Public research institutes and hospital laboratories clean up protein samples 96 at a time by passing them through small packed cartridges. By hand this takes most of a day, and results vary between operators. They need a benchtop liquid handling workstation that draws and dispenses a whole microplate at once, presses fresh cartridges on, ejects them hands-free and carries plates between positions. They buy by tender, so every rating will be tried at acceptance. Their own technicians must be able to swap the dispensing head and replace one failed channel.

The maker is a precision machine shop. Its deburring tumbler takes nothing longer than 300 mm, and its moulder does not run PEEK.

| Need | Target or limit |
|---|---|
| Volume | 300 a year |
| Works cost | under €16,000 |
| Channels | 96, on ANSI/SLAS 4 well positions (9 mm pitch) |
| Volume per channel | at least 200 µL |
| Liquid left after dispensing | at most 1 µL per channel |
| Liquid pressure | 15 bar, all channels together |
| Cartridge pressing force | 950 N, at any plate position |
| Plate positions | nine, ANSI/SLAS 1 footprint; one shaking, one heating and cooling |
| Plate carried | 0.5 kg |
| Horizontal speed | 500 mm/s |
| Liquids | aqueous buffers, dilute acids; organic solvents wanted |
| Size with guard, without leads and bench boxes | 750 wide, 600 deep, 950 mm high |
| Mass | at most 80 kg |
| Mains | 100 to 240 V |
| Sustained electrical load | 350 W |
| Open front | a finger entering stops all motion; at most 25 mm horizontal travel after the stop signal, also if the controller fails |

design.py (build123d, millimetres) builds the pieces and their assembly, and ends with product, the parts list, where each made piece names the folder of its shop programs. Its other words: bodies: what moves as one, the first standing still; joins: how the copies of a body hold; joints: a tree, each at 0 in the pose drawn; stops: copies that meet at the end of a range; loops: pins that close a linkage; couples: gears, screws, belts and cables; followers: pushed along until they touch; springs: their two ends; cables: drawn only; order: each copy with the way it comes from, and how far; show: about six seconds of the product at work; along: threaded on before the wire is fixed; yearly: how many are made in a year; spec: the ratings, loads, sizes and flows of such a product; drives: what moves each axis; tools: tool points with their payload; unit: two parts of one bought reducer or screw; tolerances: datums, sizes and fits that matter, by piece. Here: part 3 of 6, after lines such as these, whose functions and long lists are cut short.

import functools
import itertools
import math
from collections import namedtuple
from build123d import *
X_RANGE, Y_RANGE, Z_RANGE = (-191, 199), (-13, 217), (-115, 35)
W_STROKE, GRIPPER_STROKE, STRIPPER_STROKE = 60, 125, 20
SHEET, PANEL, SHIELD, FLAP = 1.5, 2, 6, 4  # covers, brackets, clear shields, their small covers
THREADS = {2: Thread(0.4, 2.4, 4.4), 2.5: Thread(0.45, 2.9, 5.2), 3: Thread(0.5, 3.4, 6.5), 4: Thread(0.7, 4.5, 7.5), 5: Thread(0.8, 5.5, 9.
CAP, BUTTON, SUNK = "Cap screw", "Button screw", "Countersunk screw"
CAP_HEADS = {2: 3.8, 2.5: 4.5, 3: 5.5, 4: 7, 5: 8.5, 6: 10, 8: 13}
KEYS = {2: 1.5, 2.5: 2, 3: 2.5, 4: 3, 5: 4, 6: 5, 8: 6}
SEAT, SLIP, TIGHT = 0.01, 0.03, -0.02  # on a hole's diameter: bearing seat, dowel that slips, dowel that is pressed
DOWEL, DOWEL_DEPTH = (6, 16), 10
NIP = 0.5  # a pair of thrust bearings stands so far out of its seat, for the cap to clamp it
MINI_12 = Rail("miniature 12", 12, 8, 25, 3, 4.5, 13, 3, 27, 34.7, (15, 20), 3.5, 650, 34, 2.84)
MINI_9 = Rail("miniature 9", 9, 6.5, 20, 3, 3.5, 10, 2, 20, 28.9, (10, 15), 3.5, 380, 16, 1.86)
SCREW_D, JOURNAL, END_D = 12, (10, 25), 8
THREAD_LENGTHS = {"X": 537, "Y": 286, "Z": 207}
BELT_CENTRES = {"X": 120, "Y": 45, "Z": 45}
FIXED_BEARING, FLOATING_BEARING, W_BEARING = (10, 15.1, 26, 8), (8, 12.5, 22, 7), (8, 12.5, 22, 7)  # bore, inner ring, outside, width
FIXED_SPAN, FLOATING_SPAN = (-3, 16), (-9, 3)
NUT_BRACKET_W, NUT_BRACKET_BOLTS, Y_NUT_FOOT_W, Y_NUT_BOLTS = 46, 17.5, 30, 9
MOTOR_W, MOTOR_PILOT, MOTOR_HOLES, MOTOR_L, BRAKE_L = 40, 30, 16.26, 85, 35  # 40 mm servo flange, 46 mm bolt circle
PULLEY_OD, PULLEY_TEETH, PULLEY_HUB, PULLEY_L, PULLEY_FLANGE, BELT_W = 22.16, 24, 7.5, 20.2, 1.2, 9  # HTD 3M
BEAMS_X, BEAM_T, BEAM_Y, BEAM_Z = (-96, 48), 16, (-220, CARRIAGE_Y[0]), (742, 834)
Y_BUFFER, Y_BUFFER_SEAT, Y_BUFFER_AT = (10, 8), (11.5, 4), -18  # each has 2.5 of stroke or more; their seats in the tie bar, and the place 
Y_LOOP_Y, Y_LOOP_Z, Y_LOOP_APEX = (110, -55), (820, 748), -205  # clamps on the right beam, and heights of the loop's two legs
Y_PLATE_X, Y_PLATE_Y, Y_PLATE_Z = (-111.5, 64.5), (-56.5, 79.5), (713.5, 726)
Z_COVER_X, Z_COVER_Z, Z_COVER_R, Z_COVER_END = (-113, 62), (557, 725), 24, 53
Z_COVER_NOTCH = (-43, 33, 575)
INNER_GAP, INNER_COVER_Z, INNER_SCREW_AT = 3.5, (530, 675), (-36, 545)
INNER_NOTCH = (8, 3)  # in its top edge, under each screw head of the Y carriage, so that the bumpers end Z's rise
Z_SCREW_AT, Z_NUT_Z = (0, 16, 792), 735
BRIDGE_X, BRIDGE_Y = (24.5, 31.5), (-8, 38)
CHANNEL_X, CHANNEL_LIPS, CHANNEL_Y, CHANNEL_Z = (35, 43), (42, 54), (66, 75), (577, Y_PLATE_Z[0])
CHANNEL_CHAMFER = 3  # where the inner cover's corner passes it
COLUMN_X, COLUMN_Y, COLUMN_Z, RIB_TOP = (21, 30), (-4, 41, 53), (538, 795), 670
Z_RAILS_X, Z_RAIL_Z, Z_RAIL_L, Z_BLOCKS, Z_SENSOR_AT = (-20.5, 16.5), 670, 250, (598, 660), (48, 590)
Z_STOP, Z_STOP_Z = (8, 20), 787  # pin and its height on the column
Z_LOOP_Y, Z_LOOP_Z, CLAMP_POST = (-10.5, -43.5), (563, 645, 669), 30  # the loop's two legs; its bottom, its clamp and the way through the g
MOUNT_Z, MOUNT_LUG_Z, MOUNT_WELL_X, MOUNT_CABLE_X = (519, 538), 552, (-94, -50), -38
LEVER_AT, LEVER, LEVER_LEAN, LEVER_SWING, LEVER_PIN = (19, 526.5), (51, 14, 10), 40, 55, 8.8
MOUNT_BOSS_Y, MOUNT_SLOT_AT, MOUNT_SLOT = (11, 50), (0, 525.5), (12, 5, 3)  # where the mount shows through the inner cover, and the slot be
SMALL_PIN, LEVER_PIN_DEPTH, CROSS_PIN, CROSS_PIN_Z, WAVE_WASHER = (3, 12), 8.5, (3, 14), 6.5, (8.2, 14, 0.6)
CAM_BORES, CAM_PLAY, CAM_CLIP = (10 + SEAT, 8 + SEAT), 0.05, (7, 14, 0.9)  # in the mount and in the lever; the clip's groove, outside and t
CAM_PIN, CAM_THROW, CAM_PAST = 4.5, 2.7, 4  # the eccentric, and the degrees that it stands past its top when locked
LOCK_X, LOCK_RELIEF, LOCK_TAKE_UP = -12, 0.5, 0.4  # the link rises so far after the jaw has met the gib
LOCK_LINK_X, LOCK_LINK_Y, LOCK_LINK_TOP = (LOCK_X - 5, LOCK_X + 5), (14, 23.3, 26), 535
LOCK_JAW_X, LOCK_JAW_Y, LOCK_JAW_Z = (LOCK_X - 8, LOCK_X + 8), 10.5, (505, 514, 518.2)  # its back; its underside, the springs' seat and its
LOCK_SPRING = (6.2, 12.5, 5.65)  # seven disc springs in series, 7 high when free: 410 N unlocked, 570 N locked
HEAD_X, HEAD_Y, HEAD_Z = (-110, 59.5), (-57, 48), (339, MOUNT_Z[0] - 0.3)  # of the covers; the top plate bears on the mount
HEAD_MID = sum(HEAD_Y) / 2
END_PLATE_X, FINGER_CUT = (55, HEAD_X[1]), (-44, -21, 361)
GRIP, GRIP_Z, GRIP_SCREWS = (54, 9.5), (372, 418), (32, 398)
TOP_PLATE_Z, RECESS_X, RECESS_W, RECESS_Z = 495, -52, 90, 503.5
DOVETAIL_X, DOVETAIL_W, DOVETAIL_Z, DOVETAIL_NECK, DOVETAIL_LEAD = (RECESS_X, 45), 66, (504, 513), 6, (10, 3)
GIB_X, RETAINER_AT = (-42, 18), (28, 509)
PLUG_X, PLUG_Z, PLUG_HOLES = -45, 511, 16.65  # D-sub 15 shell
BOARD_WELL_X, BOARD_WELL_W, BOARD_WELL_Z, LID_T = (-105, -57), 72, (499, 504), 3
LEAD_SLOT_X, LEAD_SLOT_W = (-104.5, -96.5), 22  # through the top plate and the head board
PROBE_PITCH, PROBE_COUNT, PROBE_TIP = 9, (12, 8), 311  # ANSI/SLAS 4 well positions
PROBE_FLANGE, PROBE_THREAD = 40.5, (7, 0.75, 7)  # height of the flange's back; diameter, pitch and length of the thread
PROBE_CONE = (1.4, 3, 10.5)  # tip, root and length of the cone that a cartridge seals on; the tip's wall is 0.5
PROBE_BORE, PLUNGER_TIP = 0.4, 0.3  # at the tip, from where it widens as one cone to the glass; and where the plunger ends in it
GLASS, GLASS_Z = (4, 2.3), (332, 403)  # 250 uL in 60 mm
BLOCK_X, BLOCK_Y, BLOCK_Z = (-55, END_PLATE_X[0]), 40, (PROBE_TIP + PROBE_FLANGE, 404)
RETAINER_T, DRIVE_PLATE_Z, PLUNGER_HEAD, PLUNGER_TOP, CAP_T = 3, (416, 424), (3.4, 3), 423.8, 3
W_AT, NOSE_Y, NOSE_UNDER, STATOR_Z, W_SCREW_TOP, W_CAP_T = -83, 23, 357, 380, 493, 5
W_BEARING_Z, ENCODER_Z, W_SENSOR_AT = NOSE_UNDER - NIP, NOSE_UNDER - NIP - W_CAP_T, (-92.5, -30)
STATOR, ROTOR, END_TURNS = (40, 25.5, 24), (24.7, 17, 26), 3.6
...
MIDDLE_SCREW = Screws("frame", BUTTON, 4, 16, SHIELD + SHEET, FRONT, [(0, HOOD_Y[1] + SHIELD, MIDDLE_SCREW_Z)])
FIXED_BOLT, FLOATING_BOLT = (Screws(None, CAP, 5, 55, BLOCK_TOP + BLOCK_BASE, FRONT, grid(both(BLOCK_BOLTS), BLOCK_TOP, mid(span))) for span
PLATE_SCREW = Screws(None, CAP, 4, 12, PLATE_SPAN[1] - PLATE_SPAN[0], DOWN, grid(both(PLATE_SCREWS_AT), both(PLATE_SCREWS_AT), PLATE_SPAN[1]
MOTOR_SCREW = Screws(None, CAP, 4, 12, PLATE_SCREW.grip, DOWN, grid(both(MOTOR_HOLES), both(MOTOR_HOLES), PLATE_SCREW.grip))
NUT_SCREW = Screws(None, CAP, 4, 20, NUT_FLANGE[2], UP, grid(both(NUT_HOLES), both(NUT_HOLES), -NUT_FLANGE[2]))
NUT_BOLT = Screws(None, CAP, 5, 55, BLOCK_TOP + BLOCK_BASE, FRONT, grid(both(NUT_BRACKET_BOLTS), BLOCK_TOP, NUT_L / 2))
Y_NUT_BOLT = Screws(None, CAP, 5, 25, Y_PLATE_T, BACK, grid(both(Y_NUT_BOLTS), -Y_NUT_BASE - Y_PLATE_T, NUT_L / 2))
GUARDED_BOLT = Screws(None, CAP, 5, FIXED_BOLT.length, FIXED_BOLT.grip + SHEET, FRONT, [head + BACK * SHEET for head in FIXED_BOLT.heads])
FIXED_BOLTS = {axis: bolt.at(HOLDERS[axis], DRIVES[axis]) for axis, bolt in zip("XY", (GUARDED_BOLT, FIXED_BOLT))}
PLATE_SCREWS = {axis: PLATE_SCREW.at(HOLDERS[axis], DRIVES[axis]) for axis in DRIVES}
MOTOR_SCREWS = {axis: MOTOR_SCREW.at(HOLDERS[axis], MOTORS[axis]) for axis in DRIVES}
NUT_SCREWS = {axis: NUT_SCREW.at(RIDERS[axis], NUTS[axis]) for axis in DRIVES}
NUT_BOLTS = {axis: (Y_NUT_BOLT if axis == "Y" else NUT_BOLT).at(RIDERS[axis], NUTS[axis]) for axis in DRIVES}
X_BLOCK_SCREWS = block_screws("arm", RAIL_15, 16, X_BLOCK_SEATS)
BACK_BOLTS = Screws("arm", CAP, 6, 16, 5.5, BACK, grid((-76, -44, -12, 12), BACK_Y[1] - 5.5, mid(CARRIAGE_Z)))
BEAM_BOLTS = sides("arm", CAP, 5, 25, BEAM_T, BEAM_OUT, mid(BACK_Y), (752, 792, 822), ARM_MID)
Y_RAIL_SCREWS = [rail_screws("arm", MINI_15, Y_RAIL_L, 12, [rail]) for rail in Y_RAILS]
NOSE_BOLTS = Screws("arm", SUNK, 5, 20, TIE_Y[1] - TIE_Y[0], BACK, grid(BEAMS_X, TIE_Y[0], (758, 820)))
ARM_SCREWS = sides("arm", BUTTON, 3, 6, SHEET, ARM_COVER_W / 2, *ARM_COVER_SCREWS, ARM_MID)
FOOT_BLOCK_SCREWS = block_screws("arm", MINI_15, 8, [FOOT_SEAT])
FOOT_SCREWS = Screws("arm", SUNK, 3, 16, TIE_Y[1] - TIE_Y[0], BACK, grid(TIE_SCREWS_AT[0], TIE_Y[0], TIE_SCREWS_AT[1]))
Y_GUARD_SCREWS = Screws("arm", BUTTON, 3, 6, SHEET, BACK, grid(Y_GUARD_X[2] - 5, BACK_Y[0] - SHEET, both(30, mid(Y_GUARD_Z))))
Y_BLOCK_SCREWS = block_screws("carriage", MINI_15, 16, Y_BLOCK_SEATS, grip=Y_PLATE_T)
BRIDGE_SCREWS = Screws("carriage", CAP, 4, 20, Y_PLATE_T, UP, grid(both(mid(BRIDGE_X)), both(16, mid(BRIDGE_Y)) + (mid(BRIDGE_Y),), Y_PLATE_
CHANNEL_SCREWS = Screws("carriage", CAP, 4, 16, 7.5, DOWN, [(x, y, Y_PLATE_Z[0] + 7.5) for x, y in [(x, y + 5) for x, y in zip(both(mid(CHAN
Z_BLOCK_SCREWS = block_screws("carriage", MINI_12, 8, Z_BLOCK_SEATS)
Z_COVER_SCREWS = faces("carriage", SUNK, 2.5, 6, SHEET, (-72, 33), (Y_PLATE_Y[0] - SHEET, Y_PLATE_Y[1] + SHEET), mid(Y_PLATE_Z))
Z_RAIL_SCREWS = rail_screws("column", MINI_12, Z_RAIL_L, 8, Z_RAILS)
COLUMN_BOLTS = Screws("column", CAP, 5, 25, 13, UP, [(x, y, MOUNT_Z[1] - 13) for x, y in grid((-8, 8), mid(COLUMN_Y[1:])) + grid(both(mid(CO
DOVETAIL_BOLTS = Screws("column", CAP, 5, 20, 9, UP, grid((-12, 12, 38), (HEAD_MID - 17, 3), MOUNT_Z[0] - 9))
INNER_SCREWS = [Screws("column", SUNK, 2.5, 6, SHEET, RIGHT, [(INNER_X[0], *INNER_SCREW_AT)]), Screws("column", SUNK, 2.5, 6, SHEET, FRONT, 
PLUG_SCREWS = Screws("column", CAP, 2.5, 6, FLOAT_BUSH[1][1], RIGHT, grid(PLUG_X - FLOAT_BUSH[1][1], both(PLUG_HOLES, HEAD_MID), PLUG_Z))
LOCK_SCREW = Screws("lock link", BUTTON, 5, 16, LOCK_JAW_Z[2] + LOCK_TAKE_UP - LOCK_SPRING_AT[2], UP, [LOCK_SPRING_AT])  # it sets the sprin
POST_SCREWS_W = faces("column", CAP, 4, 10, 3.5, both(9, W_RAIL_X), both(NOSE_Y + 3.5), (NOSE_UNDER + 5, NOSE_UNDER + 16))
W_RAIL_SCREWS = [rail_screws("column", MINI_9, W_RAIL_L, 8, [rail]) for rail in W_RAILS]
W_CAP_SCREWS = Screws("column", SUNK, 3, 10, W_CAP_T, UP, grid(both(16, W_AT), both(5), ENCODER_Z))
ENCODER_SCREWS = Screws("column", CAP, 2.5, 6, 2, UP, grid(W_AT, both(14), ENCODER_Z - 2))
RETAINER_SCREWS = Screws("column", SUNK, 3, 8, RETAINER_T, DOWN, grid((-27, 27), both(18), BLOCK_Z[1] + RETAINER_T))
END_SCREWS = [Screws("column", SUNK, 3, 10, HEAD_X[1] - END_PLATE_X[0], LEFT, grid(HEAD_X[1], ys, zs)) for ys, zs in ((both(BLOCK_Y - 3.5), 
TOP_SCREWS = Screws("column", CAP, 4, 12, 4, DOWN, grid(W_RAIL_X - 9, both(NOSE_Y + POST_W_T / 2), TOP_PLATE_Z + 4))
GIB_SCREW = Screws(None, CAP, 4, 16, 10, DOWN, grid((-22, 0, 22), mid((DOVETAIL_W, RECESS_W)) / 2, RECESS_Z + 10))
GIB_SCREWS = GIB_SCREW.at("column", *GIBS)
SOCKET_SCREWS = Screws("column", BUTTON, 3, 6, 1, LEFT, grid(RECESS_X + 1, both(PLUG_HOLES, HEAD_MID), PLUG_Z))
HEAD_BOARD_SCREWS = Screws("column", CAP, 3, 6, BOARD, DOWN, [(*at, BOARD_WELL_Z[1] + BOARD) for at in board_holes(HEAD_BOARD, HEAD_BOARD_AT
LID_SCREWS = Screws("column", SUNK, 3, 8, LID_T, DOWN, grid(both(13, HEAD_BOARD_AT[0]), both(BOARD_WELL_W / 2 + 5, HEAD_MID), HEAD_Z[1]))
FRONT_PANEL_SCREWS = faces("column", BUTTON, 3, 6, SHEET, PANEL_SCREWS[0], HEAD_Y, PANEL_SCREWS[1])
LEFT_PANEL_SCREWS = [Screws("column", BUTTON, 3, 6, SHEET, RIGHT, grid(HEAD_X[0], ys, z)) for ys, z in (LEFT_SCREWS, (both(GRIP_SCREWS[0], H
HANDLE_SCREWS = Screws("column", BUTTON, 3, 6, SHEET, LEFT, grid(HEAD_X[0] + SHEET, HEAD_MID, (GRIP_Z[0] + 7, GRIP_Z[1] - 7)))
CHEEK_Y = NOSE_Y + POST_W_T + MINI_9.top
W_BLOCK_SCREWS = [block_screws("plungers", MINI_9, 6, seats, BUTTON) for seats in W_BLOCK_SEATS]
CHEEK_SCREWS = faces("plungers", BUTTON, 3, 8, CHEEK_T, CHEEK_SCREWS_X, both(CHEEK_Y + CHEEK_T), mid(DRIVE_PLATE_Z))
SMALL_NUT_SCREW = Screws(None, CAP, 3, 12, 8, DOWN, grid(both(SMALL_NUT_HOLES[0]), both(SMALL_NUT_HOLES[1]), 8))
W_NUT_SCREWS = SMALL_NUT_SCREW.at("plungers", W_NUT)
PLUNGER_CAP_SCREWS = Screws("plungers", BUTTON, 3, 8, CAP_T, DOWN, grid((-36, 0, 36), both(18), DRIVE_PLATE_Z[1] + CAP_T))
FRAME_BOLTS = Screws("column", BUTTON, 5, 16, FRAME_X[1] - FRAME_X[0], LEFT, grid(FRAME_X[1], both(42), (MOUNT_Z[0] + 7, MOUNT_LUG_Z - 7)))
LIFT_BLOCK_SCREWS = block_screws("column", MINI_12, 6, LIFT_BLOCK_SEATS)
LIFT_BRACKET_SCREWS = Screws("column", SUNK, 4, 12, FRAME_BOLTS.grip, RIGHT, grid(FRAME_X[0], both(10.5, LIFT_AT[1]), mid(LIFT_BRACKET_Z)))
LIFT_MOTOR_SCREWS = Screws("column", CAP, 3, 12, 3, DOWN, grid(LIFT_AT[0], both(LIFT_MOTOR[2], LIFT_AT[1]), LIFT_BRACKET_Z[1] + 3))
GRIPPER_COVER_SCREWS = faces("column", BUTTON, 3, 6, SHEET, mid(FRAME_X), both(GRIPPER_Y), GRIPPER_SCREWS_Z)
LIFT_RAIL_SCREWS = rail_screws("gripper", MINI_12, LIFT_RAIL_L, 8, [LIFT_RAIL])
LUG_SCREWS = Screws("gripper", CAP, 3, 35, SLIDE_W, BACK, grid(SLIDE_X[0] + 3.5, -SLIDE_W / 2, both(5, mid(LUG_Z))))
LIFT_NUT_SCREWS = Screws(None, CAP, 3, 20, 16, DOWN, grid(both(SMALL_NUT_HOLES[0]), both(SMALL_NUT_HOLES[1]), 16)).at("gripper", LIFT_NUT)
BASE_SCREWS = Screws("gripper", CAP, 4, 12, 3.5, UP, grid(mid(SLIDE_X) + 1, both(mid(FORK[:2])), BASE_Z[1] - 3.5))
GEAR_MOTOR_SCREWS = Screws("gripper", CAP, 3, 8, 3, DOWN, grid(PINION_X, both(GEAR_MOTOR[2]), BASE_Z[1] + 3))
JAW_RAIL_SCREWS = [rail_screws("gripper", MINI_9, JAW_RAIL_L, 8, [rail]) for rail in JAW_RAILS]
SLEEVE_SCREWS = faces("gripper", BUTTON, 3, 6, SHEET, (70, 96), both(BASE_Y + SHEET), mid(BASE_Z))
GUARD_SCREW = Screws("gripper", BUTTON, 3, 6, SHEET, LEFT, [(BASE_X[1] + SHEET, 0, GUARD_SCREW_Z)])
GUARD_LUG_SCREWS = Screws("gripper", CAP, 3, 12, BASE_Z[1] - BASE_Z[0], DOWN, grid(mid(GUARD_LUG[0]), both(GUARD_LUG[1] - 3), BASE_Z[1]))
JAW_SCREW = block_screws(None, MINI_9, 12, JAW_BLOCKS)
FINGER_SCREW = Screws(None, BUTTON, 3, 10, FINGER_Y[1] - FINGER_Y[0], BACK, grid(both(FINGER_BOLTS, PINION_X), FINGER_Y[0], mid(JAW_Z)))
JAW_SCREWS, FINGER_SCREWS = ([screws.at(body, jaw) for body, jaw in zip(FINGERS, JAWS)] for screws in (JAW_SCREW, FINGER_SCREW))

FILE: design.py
# The Y carriage and the Z column


def make_y_plate():
    (x0, x1), (y0, y1), inner = Y_PLATE_X, Y_PLATE_Y, Z_COVER_X[1] - SHEET
    radius, motor = Z_COVER_R - SHEET + 0.5, Z_SCREW_AT[1] - BELT_CENTRES["Z"] - MOTOR_W / 2 - 1.5
    with BuildPart() as plate:
        prism("z", Y_PLATE_Z, outline((x0, y0, 2.5), (x1, y0), (x1, Z_COVER_END - 1), (inner - 0.3, Z_COVER_END - 1, 1.5), (inner - 0.3, y1, radius), (x0, y1, radius)))
        narrow, wide = NUT_BRACKET_W / 2 + 1, COLUMN_X[1] + 2
        cut("z", Y_PLATE_Z, outline(*mirrored((narrow, motor, 3), (narrow, COLUMN_Y[1] - 2, 1), (wide, COLUMN_Y[1] - 2, 3), (wide, COLUMN_Y[2] + MINI_12.height + 2, 3))))
        cut("z", Y_PLATE_Z, rect((0, RIBBON_X + 9), both(2.5, Z_LOOP_Y[0]), 2.2))  # for the cables
        holes(PINS["channel"].at, UP, (DOWEL[0] + TIGHT, Y_PLATE_T))
        tap(CLAMP_SCREWS["Y carriage"], Y_PLATE_T)
        for screws in (Y_BLOCK_SCREWS, BRIDGE_SCREWS, NUT_BOLTS["Y"]):
            clear(screws)
        clear(CHANNEL_SCREWS, Y_PLATE_T - CHANNEL_SCREWS.grip)
        for screws in Z_COVER_SCREWS:
            tap(screws)
    return plate.part


def make_z_bridge():
    (inner, outer), low, top = BRIDGE_X, Y_PLATE_Z[1], Z_SCREW_AT[2] + FIXED_SPAN[1] - NIP
    with BuildPart() as bridge:
        prism("y", BRIDGE_Y, outline(*mirrored((inner, Z_SCREW_AT[2] + FIXED_SPAN[0], 5.5), (inner, low), (outer, low), (outer, top, 5))))
        bearing_seat((*Z_SCREW_AT[:2], top), DOWN, FIXED_BEARING[2], FIXED_SPAN[1] - NIP, (FIXED_BEARING[2] - 4.5, FIXED_SPAN[1] - FIXED_SPAN[0]))
        tap(PLATE_SCREWS["Z"])
        tap(BRIDGE_SCREWS)
    return bridge.part


def make_z_channel():
    (inner, outer), (left, right), (floor, back) = CHANNEL_X, CHANNEL_LIPS, CHANNEL_Y
    with BuildPart() as channel:
        prism("z", CHANNEL_Z, outline((inner, floor), (inner, right), (outer, right), (outer, back - CHANNEL_CHAMFER), (outer - CHANNEL_CHAMFER, back), (-outer, back), (-outer, left), (-inner, left), (-inner, floor)))
        clear(Z_BLOCK_SCREWS, back - floor - Z_BLOCK_SCREWS.grip)
        tap(CHANNEL_SCREWS)
        slip_holes(PINS["channel"].at, DOWN)
        holes([(-outer, *Z_SENSOR_AT)], RIGHT, (8, outer - inner))
        holes(Z_STOPS_AT[1:], FRONT, (Z_STOP[0] + TIGHT, back - floor))
    return channel.part


def make_z_column():
    (inner, outer), (toe, front, back), (low, top) = COLUMN_X, COLUMN_Y, COLUMN_Z
    with BuildPart() as column:
        prism("x", both(outer), outline((toe, low), (back, low), (back, top), (front, top), (front, RIB_TOP, 30), (toe, low + 22, 10)))
        cut("z", COLUMN_Z, rect(both(inner), (toe, front)))
        prism("z", COLUMN_Z, rect((-outer, Z_RAILS_X[0] - MINI_12.width / 2), (back, back + 2)))  # the master rail's shoulder
        cut("y", (front, back), rect((Z_RAILS_X[1] + MINI_12.width / 2, outer + 10), (Y_LOOP_Z[0] - Z_RANGE[1] - 12, top + 10), 5.5))  # passes the Y loop
        slip_holes(PINS["column"].at, UP)
        holes([(-outer, Z_SENSOR_AT[0] - 2, Z_SENSOR_AT[1] - Z_RANGE[1])], RIGHT, (11, 3))  # the home switch's mark
        holes(Z_STOPS_AT[:1], BACK, (Z_STOP[0] + TIGHT, back - front))
        tap(Z_RAIL_SCREWS)
        tap(NUT_BOLTS["Z"], back - front)
        tap(COLUMN_BOLTS)
    return column.part


def cover_line(x, y, radius):
    """The line of a Z cover: front, left and back, open to the gripper."""
    return ((x[1], Z_COVER_END), (x[1], y[1], radius - SHEET), (x[0], y[1], radius - SHEET), (x[0], y[0], SHEET), (x[1], y[0]))


def make_z_cover():
    front, back, top = Z_COVER_NOTCH
    with BuildPart() as cover:
        prism("z", Z_COVER_Z, strip(SHEET, *cover_line(Z_COVER_X, (Y_PLATE_Y[0] - SHEET, Y_PLATE_Y[1] + SHEET), Z_COVER_R)))
        low = Z_COVER_Z[0]
        cut("x", both(SHEET, Z_COVER_X[0]), outline((front - 9, low - 5), (back + 9, low - 5), (back + 9, low), (back + 2, low, 6), (back - 2, top, 10), (front + 2, top, 10), (front - 2, low, 6), (front - 9, low)))
        cut("y", both(SHEET, Y_PLATE_Y[0]), *(oblong((x, Z_COVER_Z[1]), (Y_BUFFER[0] + 4, 2 * Y_PLATE_T), 3) for x in BEAMS_X))  # the Y buffers meet the carriage here
        for screws in Z_COVER_SCREWS:
            clear(screws)
    return cover.part


def make_inner_z_cover():
    with BuildPart() as cover:
        prism("z", INNER_COVER_Z, strip(SHEET, *cover_line(INNER_X, INNER_Y, Z_COVER_R - INNER_GAP)))
        cut("x", both(SHEET, INNER_X[0]), rect((MOUNT_BOSS_Y[0] - 5, MOUNT_BOSS_Y[1] + 5), (MOUNT_Z[0], MOUNT_Z[1] + 0.5), 3))
        width, depth = INNER_NOTCH
        cut("x", both(SHEET, INNER_X[0]), *(oblong((head.Y, INNER_COVER_Z[1]), (width, 2 * depth), 1) for head in Y_BLOCK_SCREWS.heads if head.X < BEAMS_X[0]))
        for screws in INNER_SCREWS:
            clear(screws)
    return cover.part


def pin_holes(points, way, depth, start=0):
    holes(points, way, (SMALL_PIN[0] + TIGHT, depth), (SMALL_PIN[0] - 0.2, depth + 1), start=start, point=True)


def lock_pocket(x, front, back):
    return rect((x[0] - 4.5, x[1] + 4.5), (front, back), 4.2)


def make_head_mount():
    def plan(inset, *boss):
        (x0, x1), (y0, y1), radius = INNER_X, INNER_Y, Z_COVER_R - INNER_GAP - inset
        tongue = ((x1 - inset, -lug, 4.2), (FRAME_X[0], -lug, 2), (FRAME_X[0], lug, 2), (x1 - inset, lug, 4.2))
        return outline((x0 + inset, y0 + inset, 2.5), (x1 - inset, y0 + inset), *tongue, (x1 - inset, y1 - inset, radius), (x0 + inset, y1 - inset, radius), *boss)

    (low, top), lug, left, (fore, aft) = MOUNT_Z, BASE_Y - 2, INNER_X[0], MOUNT_BOSS_Y
    with BuildPart() as mount:
        prism("z", (low, INNER_COVER_Z[0] - 0.2), plan(0))
        chamfer(mount.faces().sort_by(Axis.Z)[0].edges(), 1.5)  # leads the head in
        prism("z", (INNER_COVER_Z[0] - 0.2, top), plan(SHEET, (left + SHEET, aft + 3, 9), (left, aft), (left, fore), (left + SHEET, fore - 3, 9)))
        prism("z", (top, MOUNT_LUG_Z), rect((INNER_X[1] - 9, FRAME_X[0]), both(lug), 2), oblong((left + SHEET + 5, INNER_SCREW_AT[0]), (10, 14), 1))
        cut("z", (low + 8, top), rect(MOUNT_WELL_X, (-42, 64), 9))
        cut("z", MOUNT_Z, rect(MOUNT_WELL_X, both(12, LEVER_AT[0]), 4.2), disc((MOUNT_CABLE_X, HEAD_MID), 15))  # for the cam's clip and the head's cables
        cut("z", MOUNT_Z, lock_pocket(LOCK_LINK_X, LOCK_LINK_Y[0] - 0.2, LOCK_LINK_Y[2] + 0.2))
        cut("x", (left, left + MOUNT_SLOT[2]), oblong(MOUNT_SLOT_AT, MOUNT_SLOT[:2], MOUNT_SLOT[1] / 2))
        holes([(left, *LEVER_AT)], RIGHT, (CAM_BORES[0] + 1, 0.5, CAM_BORES[0]), (CAM_BORES[0], LOCK_LINK_X[0] - left))
        pin_holes([LEVER_STOP.position], RIGHT, LEVER_PIN_DEPTH)
        for pins in (PINS["column"], PINS["dovetail"]):
            press_holes(pins.at, -pins.way)
        clear(COLUMN_BOLTS, top - low - COLUMN_BOLTS.grip)
        for screws in (DOVETAIL_BOLTS, FRAME_BOLTS, *INNER_SCREWS):
            tap(screws)
    return mount.part


def make_dovetail():
    """The head hangs on the front flank and the lock's jaw, and stops against the tapered end; the rear flank holds it only while it is unlocked."""
    (x0, x1), (front, back), (run, slant), span = DOVETAIL_X, both(DOVETAIL_W / 2, HEAD_MID), DOVETAIL_LEAD, (DOVETAIL_Z[0], MOUNT_Z[0])
    with BuildPart() as dovetail:
        prism("z", span, outline((x0, front + slant), (x0 + run, front), (x1, front), (x1, back), (x0 + run, back), (x0, back - slant)))
        for side, neck in ((front, DOVETAIL_NECK), (back, DOVETAIL_NECK + LOCK_RELIEF)):
            chamfer([edge for edge in dovetail.edges().group_by(Axis.Z)[-1] if abs(edge.center().Y - side) < slant], neck)
        cut("z", span, rect((x0 - 10, PLUG_X), both(22.5, HEAD_MID), 2.2), lock_pocket(LOCK_JAW_X, LOCK_JAW_Y, back + 10))
        cut("z", (PLUG_Z - 5.5, span[1]), rect((x0, PLUG_X + 18), both(13, HEAD_MID), 4.5))
        for way in (FRONT, BACK):
            holes([(RETAINER_AT[0], HEAD_MID - way.Y * DOVETAIL_W / 2, RETAINER_AT[1])], way, (4.5, 7), point=True)  # wide: the pins carry no load
        slip_holes(PINS["dovetail"].at, DOWN, span[1] - span[0])
        clear(DOVETAIL_BOLTS, span[1] - span[0] - DOVETAIL_BOLTS.grip)
        tap(PLUG_SCREWS)
    return dovetail.part


def make_lock_cam(stock=0):
    """Its eccentric lifts the link by 1, and goes over its top before the lever meets the stop pin. 25 N on the lever lock the head."""
    (groove, _, clip), (r, neck), face = CAM_CLIP, ((bore - CAM_PLAY) / 2 + stock for bore in CAM_BORES), LEVER[2]
    end, shoulder, wall, step = CAM_Z
    with BuildPart() as cam:
        turned((0, shoulder), (r, shoulder), (r, wall - clip), (groove / 2, wall - clip), (groove / 2, wall + 0.1), (r, wall + 0.1), (r, step), (neck, step), (neck, face - 0.5 - stock), (neck - stock - 0.5, face), (0, face))
        prism("z", (end, shoulder), disc(CAM_AT, CAM_PIN + 2 * stock))
        holes([(0, -2 * r, CROSS_PIN_Z)], BACK, (CROSS_PIN[0] + 0.1, 4 * r))
    return cam.part


def make_lock_link():
    """It hangs on the eccentric, and its screw lifts the jaw through the disc springs."""
    (front, neck, back), low, eye = LOCK_LINK_Y, LOCK_JAW_Z[2] + LOCK_TAKE_UP, CAM_PIN + 0.1
    with BuildPart() as link:
        prism("x", LOCK_LINK_X, outline((front, low), (neck, low), (neck, low + 2, 3.2), (back, low + 2 + back - neck, 2), (back, LOCK_LINK_TOP, 3), (front, LOCK_LINK_TOP, 3)))
        cut("x", LOCK_LINK_X, oblong((mid((CAM_CENTRE.Y, CAM_OPEN.Y)), CAM_CENTRE.Z - 0.05), (eye + CAM_THROW, eye), eye / 2))
        tap(LOCK_SCREW, CAM_CENTRE.Z - low)
    return link.part


def make_lock_jaw():
    """Lifted, it wedges the rear gib up and out, which draws the head against the front flank and the mount."""
    (low, floor, top), flank, toe = LOCK_JAW_Z, HEAD_MID + DOVETAIL_W / 2 + DOVETAIL_Z[1], HEAD_MID + DOVETAIL_W / 2 - 0.5
    with BuildPart() as jaw:
        prism("x", LOCK_JAW_X, outline((LOCK_JAW_Y, low), (toe, low), (toe, flank - toe), (flank - top, top), (LOCK_JAW_Y, top)))
        holes([(*LOCK_SPRING_AT[:2], low)], UP, (LOCK_SPRING[1] + 0.2, floor - low), (THREADS[LOCK_SCREW.d].clear, top - low))
    return jaw.part


def make_head_lock():
    """Pinned to the cam. Turned down, it also bars the head's way out."""
    (length, width, thick), washer = LEVER, WAVE_WASHER[2]
    with BuildPart() as lever:
        prism("z", (1, thick), outline((-width / 2, -width / 2, width / 2), (length, -width / 2, 2), (length, width / 2, 2), (-width / 2, width / 2, width / 2)))
        chamfer(lever.faces().sort_by(Axis.Z)[-1].edges(), 1.5)
        prism("z", (washer, 1), disc((0, 0), width))
        holes([(0, 0, thick)], DOWN, (CAM_BORES[1], thick))
        holes([(0, -width / 2, CROSS_PIN_Z)], BACK, (CROSS_PIN[0] + TIGHT, width))
        with BuildSketch():  # the stop pin runs in it, and ends the swing both ways
            with BuildLine(mode=Mode.PRIVATE) as track:
                CenterArc((0, 0), LEVER_PIN, -LEVER_SWING / 2, LEVER_SWING)
            SlotArc(track.edge(), SMALL_PIN[0] + 0.1)
        extrude(amount=SMALL_PIN[1] - LEVER_PIN_DEPTH + 0.5, mode=Mode.SUBTRACT)
    return lever.part


# The head


def make_syringe_block():
    (x0, x1), (low, top), post = BLOCK_X, BLOCK_Z, W_RAIL_X - POST_W_X / 2 - 2
    nose, wing = W_AT - NOSE_Y, GRIP_SCREWS[0] + 5
    with BuildPart() as block:
        prism("z", BLOCK_Z, rect(BLOCK_X, both(BLOCK_Y)))
        prism("z", (NOSE_UNDER, top), rect((nose, x0), both(NOSE_Y)))
        prism("z", (GRIP_SCREWS[1] - 6, top), rect((HEAD_X[0] + SHEET, post), both(wing, HEAD_MID)))
        bore, bearings = W_BEARING[2], 2 * W_BEARING[3] - NIP
        bearing_seat((W_AT, 0, NOSE_UNDER), UP, bore, bearings, (bore - 3, STATOR_Z - NOSE_UNDER))
        holes([(W_AT, 0, top)], DOWN, (STATOR[0] + 1.05, 0.5, STATOR[0] + 0.05), (STATOR[0] + 0.05, top - STATOR_Z), (STATOR[0] - 2.4, top - STATOR_Z + END_TURNS + 0.4))
        holes([(*W_SENSOR_AT, top)], DOWN, (8, top - GRIP_SCREWS[1] + 6))
        d, pitch, length = PROBE_THREAD
        holes([(*at, low) for at in PROBES], UP, (d + 0.2, 2), (d, length + 2 * pitch), (d - pitch, length + 5 * pitch), (GLASS[0] + 0.2, top - low))
        holes([(*at, top) for at in STRIPPER_POSTS], DOWN, (6.2, top - SPRING_Z[1] + STRIPPER_STROKE), (SPRING[1] + 0.2, top - SPRING_Z[0]), (STRIPPER_POST_D + 0.1, top - low))
        tapped([(*at, low) for at in BOX_PINS], UP, 4, 14)
        for screws in (*POST_SCREWS_W, W_CAP_SCREWS, RETAINER_SCREWS, END_SCREWS[0], LEFT_PANEL_SCREWS[1]):
            tap(screws)
    return block.part


def make_probe():
    (d, _, length), (tip, root, cone) = PROBE_THREAD, PROBE_CONE
    flange, glass = PROBE_FLANGE, GLASS_Z[0] - PROBE_TIP
    with BuildPart() as probe:
        turned(
            (PROBE_BORE / 2, 0), (tip / 2, 0), (root / 2, cone), (1.8, cone + 0.5), (1.95, 15.5), (2.15, 16), (2.4, glass - 2), (3.15, glass - 1), (3.32, flange - 1.5),  # cones for cartridges and tips
            (4, flange - 1.5), (4.03, flange), (d / 2, flange), (d / 2, flange + length), (GLASS[0] / 2 + 0.28, flange + length), (GLASS[0] / 2 + 0.02, glass), (GLASS[1] / 2, glass),
        )
        extrude(Pos(0, 0, flange - 1.5) * (hexagon(6.85) - disc((0, 0), 5.6)), 4.5, DOWN, taper=1)
    return probe.part


def probe_plate(x, y, z, d):
    prism("z", z, rect(x, both(y), 2))
    cut("z", z, *(disc(at, d) for at in PROBES))


def key_holes(span):
    """A long key reaches the stripper's columns through them; with that plate off, any one syringe unscrews downward."""
    cut("z", span, *(disc(at, THREADS[3].clear) for at in STRIPPER_POSTS))


def make_barrel_retainer():
    with BuildPart() as plate:
        probe_plate((BLOCK_X[0] + 1, BLOCK_X[1] - 1), BLOCK_Y - 3, (BLOCK_Z[1], BLOCK_Z[1] + RETAINER_T), GLASS[1] + 0.3)
        key_holes((BLOCK_Z[1], BLOCK_Z[1] + RETAINER_T))
        clear(RETAINER_SCREWS)
    return plate.part


def make_drive_plate():
    (low, top), x0, x1, nose = DRIVE_PLATE_Z, BLOCK_X[0] + 1, BLOCK_X[1] - 1, NOSE_Y - 2
    with BuildPart() as plate:
        flag = ((W_AT - 14, W_SENSOR_AT[1] - 5, 3), (W_SENSOR_AT[0] + 5, W_SENSOR_AT[1] - 5, 3), (W_SENSOR_AT[0] + 5, -nose, 3.2))  # over the home switch
        prism("z", DRIVE_PLATE_Z, outline((x1, -CHEEK_Y), (x1, CHEEK_Y), (x0, CHEEK_Y), (x0, nose, 3), (W_AT - 14, nose, 10), *flag, (x0, -nose, 3), (x0, -CHEEK_Y)))
        holes([(*at, top) for at in PROBES], DOWN, (PLUNGER_HEAD[0] + 0.3, top - PLUNGER_TOP + PLUNGER_HEAD[1]), (GLASS[1] + 0.3, top - low))
        key_holes(DRIVE_PLATE_Z)
        holes([(W_AT, 0, low)], UP, (SMALL_NUT_D + 0.1, top - low))
        clear(W_NUT_SCREWS)
        tap(PLUNGER_CAP_SCREWS, top - low)
        tapped([(*at, top) for at in W_STOPS], DOWN, 3, 0, top - low)
        for screws in CHEEK_SCREWS:
            tap(screws)
            pin_holes(on_y(CHEEK_DOWELS_AT, screws.heads[0].Y), screws.way, CHEEK_PIN[1], CHEEK_T)
    return plate.part


def make_plunger_cap():
    """A set screw over each plunger holds its head down in the drive plate, without play."""
    with BuildPart() as plate:
        span = (DRIVE_PLATE_Z[1], DRIVE_PLATE_Z[1] + CAP_T)
        prism("z", span, rect((BLOCK_X[0] + 1, BLOCK_X[1] - 1), both(BLOCK_Y - 3), 3))
        cut("z", span, *(disc(at, THREADS[3].clear) for at in W_STOPS))  # for the key
        key_holes(span)
        tapped([(*at, span[1]) for at in PROBES], DOWN, 3, 0, CAP_T)
        clear(PLUNGER_CAP_SCREWS)
    return plate.part


def make_cheek():
    """Two dowels take the plungers' moment from the drive plate, and two more hand it to the sides of the rail's blocks."""
    (x0, x1), low, (under, top) = both(MINI_9.block_w / 2 + 5, W_RAIL_X), W_BLOCKS[0] - 10, DRIVE_PLATE_Z
    tip = BLOCK_X[1] - 1
    with BuildPart() as cheek:
        span = (CHEEK_Y, CHEEK_Y + CHEEK_T)
        prism("y", span, outline((x0, low, 3), (x1, low, 10), (tip, under - 2, 3), (tip, top + 2, 3), (x0, top + 2, 3)))
        cut("y", span, outline((x1 + 4, low + 14, 4), (tip - 28, under - 4, 3), (x1 + 4, under - 4, 4)))
        cut("y", span, *(disc(at, CHEEK_PIN[0] + TIGHT) for at in CHEEK_DOWELS_AT + CHEEK_STOPS_AT))
        clear(W_BLOCK_SCREWS[1])
        clear(CHEEK_SCREWS[1])
    return cheek.part


def make_rail_post():
    with BuildPart() as post:
        prism("y", (NOSE_Y, NOSE_Y + POST_W_T), rect(both(POST_W_X / 2, W_RAIL_X), (NOSE_UNDER, TOP_PLATE_Z)))
        clear(POST_SCREWS_W[1], POST_W_T - POST_SCREWS_W[1].grip)
        tap(W_RAIL_SCREWS[1], POST_W_T)
        tapped(grid(both(W_RAIL_X - TOP_SCREWS.heads[0].X, W_RAIL_X), NOSE_Y + POST_W_T / 2, TOP_PLATE_Z), DOWN, 4, TOP_SCREWS.length - TOP_SCREWS.grip)
    return post.part


def make_bearing_cap():
    with BuildPart() as cap:
        span = (ENCODER_Z, W_BEARING_Z)
        prism("z", span, oblong((W_AT, 0), (42, 36), 6))
        cut("z", span, disc((W_AT, 0), W_BEARING[2] - 3))
        clear(W_CAP_SCREWS)
        tap(ENCODER_SCREWS, W_CAP_T)
    return cap.part


def make_head_end_plate():
    (front, back), (left, right) = (HEAD_Y[0] + SHEET, HEAD_Y[1] - SHEET), both(RECESS_W / 2, HEAD_MID)
    low, top = FINGER_CUT[2], HEAD_Z[1]
    with BuildPart() as plate:
        prism("x", END_PLATE_X, outline((front, low), (back, low), (back, top), (right, top), (right, RECESS_Z, 2.5), (left, RECESS_Z, 2.5), (left, top), (front, top)))
        for screws in END_SCREWS:
            clear(screws)
    return plate.part

def make_head_top_plate():
    top, (floor, shelf), x1 = MOUNT_Z[0], BOARD_WELL_Z, BOARD_WELL_X[1]
    y, well = (HEAD_Y[0] + SHEET, HEAD_Y[1] - SHEET), both(BOARD_WELL_W / 2, HEAD_MID)
    with BuildPart() as plate:
        prism("z", (TOP_PLATE_Z, top), rect((HEAD_X[0] + SHEET, END_PLATE_X[0]), y))
        cut("z", (RECESS_Z, top), rect((RECESS_X, HEAD_X[1] + 10), both(RECESS_W / 2, HEAD_MID), 5.5))
        cut("z", (HEAD_Z[1] - LID_T, top), rect((HEAD_X[0], RECESS_X - 2), y))
        cut("z", (shelf, top), rect(BOARD_WELL_X, well, 3.5))
        with BuildSketch(mode=Mode.PRIVATE) as room:
            add(rect(BOARD_WELL_X, well))
            add([oblong(at, (23, 23), 3) for at in grid(BOARD_WELL_X, well)], mode=Mode.SUBTRACT)
            fillet([v for v in room.vertices() if v.X in BOARD_WELL_X or v.Y in well], 3.5)
        cut("z", (floor, shelf), room.face())
        cut("z", (PLUG_Z - 5, top), rect((x1 - 1, RECESS_X + 1), both(12, HEAD_MID)))
        cut("z", (TOP_PLATE_Z, floor), rect(LEAD_SLOT_X, both(LEAD_SLOT_W / 2, HEAD_MID), 3.5))  # for the motor's leads
        key_holes((TOP_PLATE_Z, RECESS_Z))
        clear(TOP_SCREWS)
        tap(GIB_SCREWS, RECESS_Z - TOP_PLATE_Z)
        tap(SOCKET_SCREWS, RECESS_X - x1)
        tap(HEAD_BOARD_SCREWS, shelf - TOP_PLATE_Z)
        for way, side in zip((BACK, FRONT), y):
            holes([(RETAINER_AT[0], side, RETAINER_AT[1])], way, (8, 6))
        for screws, side in zip(FRONT_PANEL_SCREWS, y):
            tapped([p for p in screws.heads if p.X < RECESS_X], screws.way, 3, screws.length - SHEET, start=SHEET)
            tapped([p for p in screws.heads if p.X > RECESS_X], screws.way, 3, 0, 6, SHEET)
        for screws in (LID_SCREWS, END_SCREWS[1], LEFT_PANEL_SCREWS[0]):
            tap(screws)
    return plate.part


def make_head_lid():
    with BuildPart() as lid:
        prism("z", (HEAD_Z[1] - LID_T, HEAD_Z[1]), rect((HEAD_X[0] + SHEET + 0.2, RECESS_X - 2.3), (HEAD_Y[0] + SHEET + 0.2, HEAD_Y[1] - SHEET - 0.2), 1))
        clear(LID_SCREWS)
    return lid.part


def make_gib():
    half, outer, top, knee = (GIB_X[1] - GIB_X[0]) / 2, RECESS_W / 2, HEAD_Z[1], DOVETAIL_W / 2 + DOVETAIL_Z[1]
    inner, lip = DOVETAIL_W / 2 + 0.5, DOVETAIL_W / 2 - DOVETAIL_NECK + 1.5
    with BuildPart() as gib:
        prism("x", both(half), outline((inner, RECESS_Z), (outer, RECESS_Z), (outer, top), (lip, top), (lip, knee - lip), (inner, knee - inner)))
        cut("z", (RECESS_Z, top), *(outline((end * half, lip), (end * half, lip + 2), (end * (half - 6), lip)) for end in both(1)))  # lead-in
        clear(GIB_SCREW, top - GIB_SCREW.heads[0].Z)
    return gib.part


def make_head_panel():
    (x0, x1), (low, top), (start, end, high) = HEAD_X, HEAD_Z, FINGER_CUT
    with BuildPart() as panel:
        span = (HEAD_Y[0], HEAD_Y[0] + SHEET)
        prism("y", span, outline((x0, low, 1), (start, low, 3), (mid((start, end)) - 2, high, 22), (x1, high, 1), (x1, top, 1), (x0, top, 1)))
        cut("y", span, disc(RETAINER_AT, 9))
        clear(FRONT_PANEL_SCREWS[0])
    return panel.part


def make_head_side_panel():
    with BuildPart() as panel:
        prism("x", (HEAD_X[0], HEAD_X[0] + SHEET), rect((HEAD_Y[0] + SHEET + 0.1, HEAD_Y[1] - SHEET - 0.1), HEAD_Z, 1))
        for screws in (*LEFT_PANEL_SCREWS, HANDLE_SCREWS):
            clear(screws)
    return panel.part


def make_hand_grip():
    (y0, y1), x = both(GRIP[0] / 2, HEAD_MID), HEAD_X[0]
    with BuildPart() as grip:
        with BuildSketch(Plane.XY.offset(GRIP_Z[0])):
            with BuildLine():
                Polyline((x - SHEET, y0), (x, y0), (x, y1), (x - SHEET, y1))
                ThreePointArc((x - SHEET, y1), (x - GRIP[1], HEAD_MID), (x - SHEET, y0))
            make_face()
        extrude(amount=GRIP_Z[1] - GRIP_Z[0])
        tap(HANDLE_SCREWS)
    return grip.part


def make_stripper_plate():
    """The closed fingers push it down by the two ears in its middle."""
    end, (ear, reach), low = BLOCK_X[1] + 1, STRIPPER_EAR, STRIPPER_Z[0]
    with BuildPart() as plate:
        half = ((ear, reach, 1), (ear, STRIPPER_Y, 3.2), (end, STRIPPER_Y, 3))
        prism("z", STRIPPER_Z, outline(*mirrored(*half, *((x, -y, r) for x, y, r in reversed(half)))))
        for steps, columns in ((1, 4), (2, 2)):
            cut("z", (low, low + steps * STRIPPER_STEP), rect(both(columns * PROBE_PITCH), both(reach + 1)))
        cut("z", STRIPPER_Z, *(disc(at, 6.9) for at in PROBES), *(disc(at, 2.8) for at in BOX_PINS))
        tapped([(*at, STRIPPER_Z[1]) for at in STRIPPER_POSTS], DOWN, 3, 0, STRIPPER_Z[1] - STRIPPER_Z[0])
    return plate.part


# The gripper


def make_gripper_frame():
    (low, top), thick, sleeve = FRAME_Z, FRAME_BOLTS.grip, BASE_Y - 2
    with BuildPart() as frame:
        prism("x", FRAME_X, outline(*mirrored((sleeve, low, 1), (sleeve, low + 6, 3.2), (GRIPPER_Y - SHEET, low + 6, 1), (GRIPPER_Y - SHEET, top, 2))))
        cut("x", FRAME_X, rect(both(40), (580, 655), 11), rect(both(40), (730, 763), 11), oblong((Z_LOOP_Y[1], Z_LOOP_Z[2]), (8, 18), 3.2))
        clear(FRAME_BOLTS)
        clear(LIFT_BLOCK_SCREWS, thick - LIFT_BLOCK_SCREWS.grip)
        clear(LIFT_BRACKET_SCREWS)
        holes([LIFT_STOP_AT], RIGHT, (LIFT_STOP[0] + TIGHT, thick))
        holes([(FRAME_X[0], *LIFT_SENSOR_AT)], RIGHT, (8, thick))
        tapped([CLAMP_POST_AT], RIGHT, 3, 0, thick)
        tap(CLAMP_SCREWS["gripper frame"], thick)
        for screws in GRIPPER_COVER_SCREWS:
            tap(screws)
    return frame.part


def make_lift_bracket():
    x, y = LIFT_AT
    with BuildPart() as bracket:
        prism("z", LIFT_BRACKET_Z, rect((FRAME_X[1], x + 12), both(LIFT_MOTOR[2] + 3.5, y)))
        cut("z", LIFT_BRACKET_Z, rect((x - 6.05, x + 30), both(6.05, y), 6.05))
        tap(LIFT_MOTOR_SCREWS, LIFT_BRACKET_Z[1] - LIFT_BRACKET_Z[0])
        tap(LIFT_BRACKET_SCREWS)
    return bracket.part


def make_gripper_slide():
    """The ribs on its legs carry the moment of stripping into the base."""
    (low, top), (inner, outer, crotch), half = SLIDE_Z, FORK, SLIDE_W / 2
    (pad, ledge), (face, ear, chin) = LIFT_BUMPER_AT, SLIDE_EAR
    fork = ((inner, crotch, 9), (inner, low), (outer, low), (outer, crotch + 10, 10), (half, crotch + 30, 10))
    crown = ((half, ledge - 10.5, 3.2), (pad + 4.5, ledge - 10.5, 1), (pad + 4.5, ledge), (pad - 7.5, ledge, 3.2), (pad - 7.5, top, 2), (ear, top, 2), (ear, chin, 2), (-half, chin, 3.2))
    with BuildPart() as slide:
        prism("x", SLIDE_X, outline(*fork, *crown, *mirrored(*fork)[len(fork) :]))
        prism("x", (FORK_RIB_X, SLIDE_X[0]), *(rect(y, (low, crotch - 9)) for y in ((-outer, -inner), (inner, outer))))
        cut("x", (SLIDE_X[0], face), rect((ear, -half), (chin - 5, top)))  # seat of the cable's clamp
        tap(LIFT_RAIL_SCREWS, SLIDE_X[1] - SLIDE_X[0])
        tap(CLAMP_SCREWS["slide"], SLIDE_X[1] - face)
        tap(BASE_SCREWS)
        clear(LUG_SCREWS)
    return slide.part


def make_lift_lug():
    x, y = LIFT_AT
    with BuildPart() as lug:
        prism("z", LUG_Z, outline((x - 9, SLIDE_W / 2), (x + 9, SLIDE_W / 2), (x + 9, y + 13.5, 4), (x - 9, y + 13.5, 4)))
        holes([(x, y, LUG_Z[1])], DOWN, (SMALL_NUT_D + 0.1, LUG_Z[1] - LUG_Z[0]))
        clear(LIFT_NUT_SCREWS)
        tap(LUG_SCREWS)
    return lug.part


def make_gripper_base():
    (low, top), (stop, foot) = BASE_Z, JAW_STOP
    with BuildPart() as base:
        prism("z", (foot, top), rect(BASE_X, both(BASE_Y), 2.5))
        cut("z", (foot, low), rect(BASE_X, both(stop)))  # the lips that are left stop the opening fingers
        holes([(PINION_X, 0, top)], DOWN, (12.1, top - low))
        holes([(PINION_X, GRIP_SENSOR_Y, top)], DOWN, (8, top - low))
        clear(BASE_SCREWS, top - low - BASE_SCREWS.grip)
        clear(GUARD_LUG_SCREWS)
        for screws in (*JAW_RAIL_SCREWS, GEAR_MOTOR_SCREWS):
            tap(screws, top - low)
        for screws in SLEEVE_SCREWS:
            tap(screws)
    return base.part


def make_guard_lug():
    x, half, low = GUARD_LUG
    with BuildPart() as lug:
        prism("z", (low, BASE_Z[0]), rect(x, both(half)))
        tap(GUARD_SCREW, x[1] - x[0])
        tap(GUARD_LUG_SCREWS)
    return lug.part


def make_gripper_cover():
    (x0, x1), (low, top), bend, y = GRIPPER_X, GRIPPER_Z, 2 * SHEET, GRIPPER_Y
    with BuildPart() as cover:
        neck = x1 - bend - 1
        prism("z", (low, top - GRIPPER_R), strip(SHEET, (neck, -y), (x1, -y, SHEET), (x1, y, SHEET), (neck, y)))
        prism("y", both(y - bend), strip(SHEET, (x1, top - GRIPPER_R - 1), (x1, top, GRIPPER_R - SHEET), (FRAME_X[0], top, GRIPPER_R - SHEET), (FRAME_X[0], GRIPPER_LIP)))
        for side in ((-y, SHEET - y), (y - SHEET, y)):
            prism("y", side, outline((neck, low), (neck, top - GRIPPER_R + 2), (neck - 4, top, 5), (FRAME_X[0], top, GRIPPER_R), (FRAME_X[0], GRIPPER_STEP, 2), (x0, GRIPPER_STEP, 2), (x0, low, 1)))
        for screws in GRIPPER_COVER_SCREWS:
            clear(screws)
    return cover.part


def make_gripper_sleeve():
    x, y = BASE_X[1] + SHEET, BASE_Y + SHEET
    with BuildPart() as sleeve:
        prism("z", (BASE_Z[0], SLEEVE_TOP), strip(SHEET, (BASE_X[0], -y), (x, -y, SHEET), (x, y, SHEET), (BASE_X[0], y)))
        for screws in SLEEVE_SCREWS:
            clear(screws)
    return sleeve.part


def make_pinion_guard():
    with BuildPart() as guard:
        x = BASE_X[1] + SHEET
        prism("y", both(GUARD_Y), strip(SHEET, (PINION_X - RACK_BACK, GUARD_Z[0]), (x, GUARD_Z[0], SHEET), (x, BASE_Z[0] - 0.2)))
        clear(GUARD_SCREW)
    return guard.part


def make_pinion():
    base, tip, root = PITCH_R * math.cos(math.radians(20)), PITCH_R + MODULE, PITCH_R - 1.25 * MODULE

    def flank(r):
        roll = math.acos(min(base / r, 1))
        return (math.pi / 2 - 0.04 / MODULE) / PINION_TEETH + math.tan(math.radians(20)) - math.radians(20) - math.tan(roll) + roll

    def point(r, angle):
        return (r * math.cos(angle), r * math.sin(angle))

    radii = [base + (tip - base) * k / 3 for k in range(4)]
    with BuildPart() as pinion:
        with BuildSketch(Plane.XY.offset(PINION_Z[0])):
            with BuildLine():
                step = 2 * math.pi / PINION_TEETH
                for at in (k * step for k in range(PINION_TEETH)):
                    for side in both(1):
                        Spline(*(point(r, at + side * flank(r)) for r in radii))
                    Line(point(tip, at - flank(tip)), point(tip, at + flank(tip)))
                    Polyline(point(base, at + flank(base)), point(root, at + flank(base)), point(root, at + step - flank(base)), point(base, at + step - flank(base)))
            make_face()
        extrude(amount=PINION_Z[1] - PINION_Z[0])
        hub = (PINION_Z[1], PINION_Z[1] + PINION_HUB[1])
        prism("z", hub, disc((0, 0), PINION_HUB[0]))
        cut("z", (PINION_Z[0], hub[1]), disc((0, 0), 4 + SEAT))
        holes([(-PINION_HUB[0] / 2, 0, mid(hub))], RIGHT, (3, PINION_HUB[0] / 2))
    return pinion.part


def rack_blank():
    (x0, x1), tips, back = both(JAW_BODY_W / 2, PINION_X), PINION_X + PITCH_R - MODULE, PINION_X + RACK_BACK
    body, end = JAW_BLOCK_Y + 9, 6.5
    with BuildPart() as blank:
        prism("z", JAW_Z, outline((x0, FINGER_Y[1]), (x1, FINGER_Y[1]), (x1, body), (back, body, 3), (back, end), (tips, end), (tips, body, 3), (x0, body)))
        pin_holes(FINGER_PINS_AT, BACK, SMALL_PIN[1], FINGER_SCREW.grip)
        clear(JAW_SCREW)
        tap(FINGER_SCREW)
    return blank.part


def make_rack_carrier():
    line, pitch, lean = PINION_X + PITCH_R, math.pi * MODULE, math.tan(math.radians(20))
    gap = ((line - 2 * MODULE, pitch / 4 + 2 * MODULE * lean), (line + 1.25 * MODULE, pitch / 4 - 1.25 * MODULE * lean))
    with BuildPart() as carrier:
        add(rack_blank())
        cut("z", JAW_Z, *(Pos(0, k * pitch) * outline(*gap, *((x, -y) for x, y in reversed(gap))) for k in range(*RACK_GAPS)))
    return carrier.part


def make_gripper_finger():
    (x0, x1), (low, top), (heel, blade) = FINGER_X, FINGER_Z, FINGER_BLADE
    with BuildPart() as finger:
        prism("y", FINGER_Y, outline((x0, blade, 1), (heel - 4, blade, 3), (heel + 1, low, 3), (x1, low, 1), (x1, top, 1), (x0 + 9, top, 14)))
        cut("y", FINGER_Y, rect(both(STRIPPER_EAR[0] + 1.5), (blade - 5, STRIPPER_Z[1] + 0.5), 1))  # goes over the stripper's ear
        clear(FINGER_SCREW)
        holes(FINGER_PINS_AT, BACK, (SMALL_PIN[0] + SLIP, FINGER_SCREW.grip))
        tapped(grid(STUDS_AT[0], FINGER_Y[0], STUDS_AT[1]), BACK, 3, 0, FINGER_SCREW.grip)
    return finger.part


# Bought parts


@functools.cache
def make_screw(kind, d, length):
    r, tip = d / 2, 0.12 * d
    head = {CAP: ((CAP_HEADS[d] / 2, 0), (CAP_HEADS[d] / 2, 0.9 * d), (CAP_HEADS[d] / 2 - 0.1 * d, d)), BUTTON: ((0.95 * d, 0), (0.95 * d, 0.1 * d), (0.72 * d, 0.4 * d, 0.8 * d), (0.4 * d, 0.55 * d)), SUNK: ((1.12 * d, 0),)}[kind]
    top = head[-1][1]
    with BuildPart() as screw:
        turned((0, -length), (r - tip, -length), (r, tip - length), (r, -0.62 * d * (kind == SUNK)), *head, (0, top))
        cut("z", (top - d * (0.55 if kind == CAP else 0.35), top), hexagon(KEYS[d] * (1 if kind == CAP else 0.8)))
    return screw.part


def screws_of(kind, d, length):
    return [seat(head, -s.way) if s.body == "frame" else FRAMES.get(s.body, TOOL) * seat(head, -s.way) for s in SCREW_SETS if (s.kind, s.d, s.length) == (kind, d, length) for head in s.heads]


def make_ring(bore, outside, width, edge=0.0):
    with BuildPart() as ring:
        turned((bore / 2, 0), (outside / 2, 0, edge), (outside / 2, width, edge), (bore / 2, width))
    return ring.part


def make_inner_ring(bearing):
    return make_ring(bearing[0], bearing[1], bearing[3])


def make_outer_ring(bearing):
    return make_ring(bearing[1] + 0.1, bearing[2], bearing[3], 0.3)


def make_dowel(d, length):
    with BuildPart() as pin:
        turned((0, 0), (0.4 * d, 0), (d / 2, 0.1 * d), (d / 2, length - 0.1 * d), (0.4 * d, length), (0, length))
    return pin.part


def make_diamond_pin():
    with BuildPart() as pin:
        add(make_dowel(*DOWEL))
        cut("z", (DOWEL_DEPTH, DOWEL[1]), disc((0, 0), 8) - outline(*mirrored((0.6, -3), (2.2, 0), (0.6, 3))))
    return pin.part


def make_earth_lug():
    with BuildPart() as lug:
        prism("z", (0, 1), disc((0, 0), 8), rect(both(2), (-9, 0)))
        prism("y", (-15, -7), disc((0, 2.2), 4.4))
        cut("z", (0, 1), disc((0, 0), 4.3))
    return lug.part


def rail_section(rail, play):
    w, h = rail.width / 2 + play, rail.height
    return outline(*mirrored((w, -play), (w, 0.45 * h), (w - 0.1 * h, 0.58 * h), (w - 0.1 * h, 0.68 * h), (w, 0.8 * h), (w, h + play)))


@functools.cache
def make_rail(rail, length):
    with BuildPart() as bar:
        prism("x", both(length / 2), rail_section(rail, 0))
        holes(grid(rail_holes(rail, length), 0, rail.height), DOWN, (CAP_HEADS[rail.screw] + 0.5, rail.sink), (rail.screw + 0.5, rail.height))
    return bar.part

@functools.cache
def make_rail_block(rail):
    with BuildPart() as block:
        prism("x", both(0.32 * rail.block_l), rect(both(rail.block_w / 2), (rail.gap, rail.top)))
        prism("x", both(rail.block_l / 2), rect(both(rail.block_w / 2 - 0.4), (rail.gap, rail.top - 0.5)))
        cut("x", both(rail.block_l), rail_section(rail, 0.15))
        holes(grid(both(rail.holes[0] / 2), both(rail.holes[1] / 2), rail.top), DOWN, (rail.screw, rail.deep))
    return block.part


def make_ball_screw(axis):
    length, (journal, reach), r = THREAD_LENGTHS[axis], JOURNAL, END_D / 2
    groove = -length - FLOATING_BEARING[3]
    far = ((0, groove - 3), (r - 0.5, groove - 3), (r, groove - 2.5), (r, groove - 0.9), (r - 0.2, groove - 0.9), (r - 0.2, groove), (r, groove), (r, -length)) if axis != "Z" else ((0, -length),)
    with BuildPart() as screw:
        turned(*far, (SCREW_D / 2, -length), (SCREW_D / 2, 0), (journal / 2, 0), (journal / 2, reach), (r, reach), (r, reach + PULLEY_L - 1), (r - 0.5, reach + PULLEY_L - 0.5), (0, reach + PULLEY_L - 0.5))
    return screw.part


@functools.cache
def make_ball_nut(d, body, flange, length, hole_at, hole):
    with BuildPart() as nut:
        prism("z", (-flange[2], 0), disc((0, 0), flange[0]) & oblong((0, 0), (flange[0] + 2, flange[1])))
        turned((0, 0), (body / 2, 0), (body / 2, length - 0.5), (body / 2 - 0.5, length), (0, length))
        cut("z", (-flange[2], length), disc((0, 0), d + 0.4))
        cut("z", (-flange[2], 0), *(disc(at, hole) for at in grid(both(hole_at[0]), both(hole_at[1]))))
    return nut.part
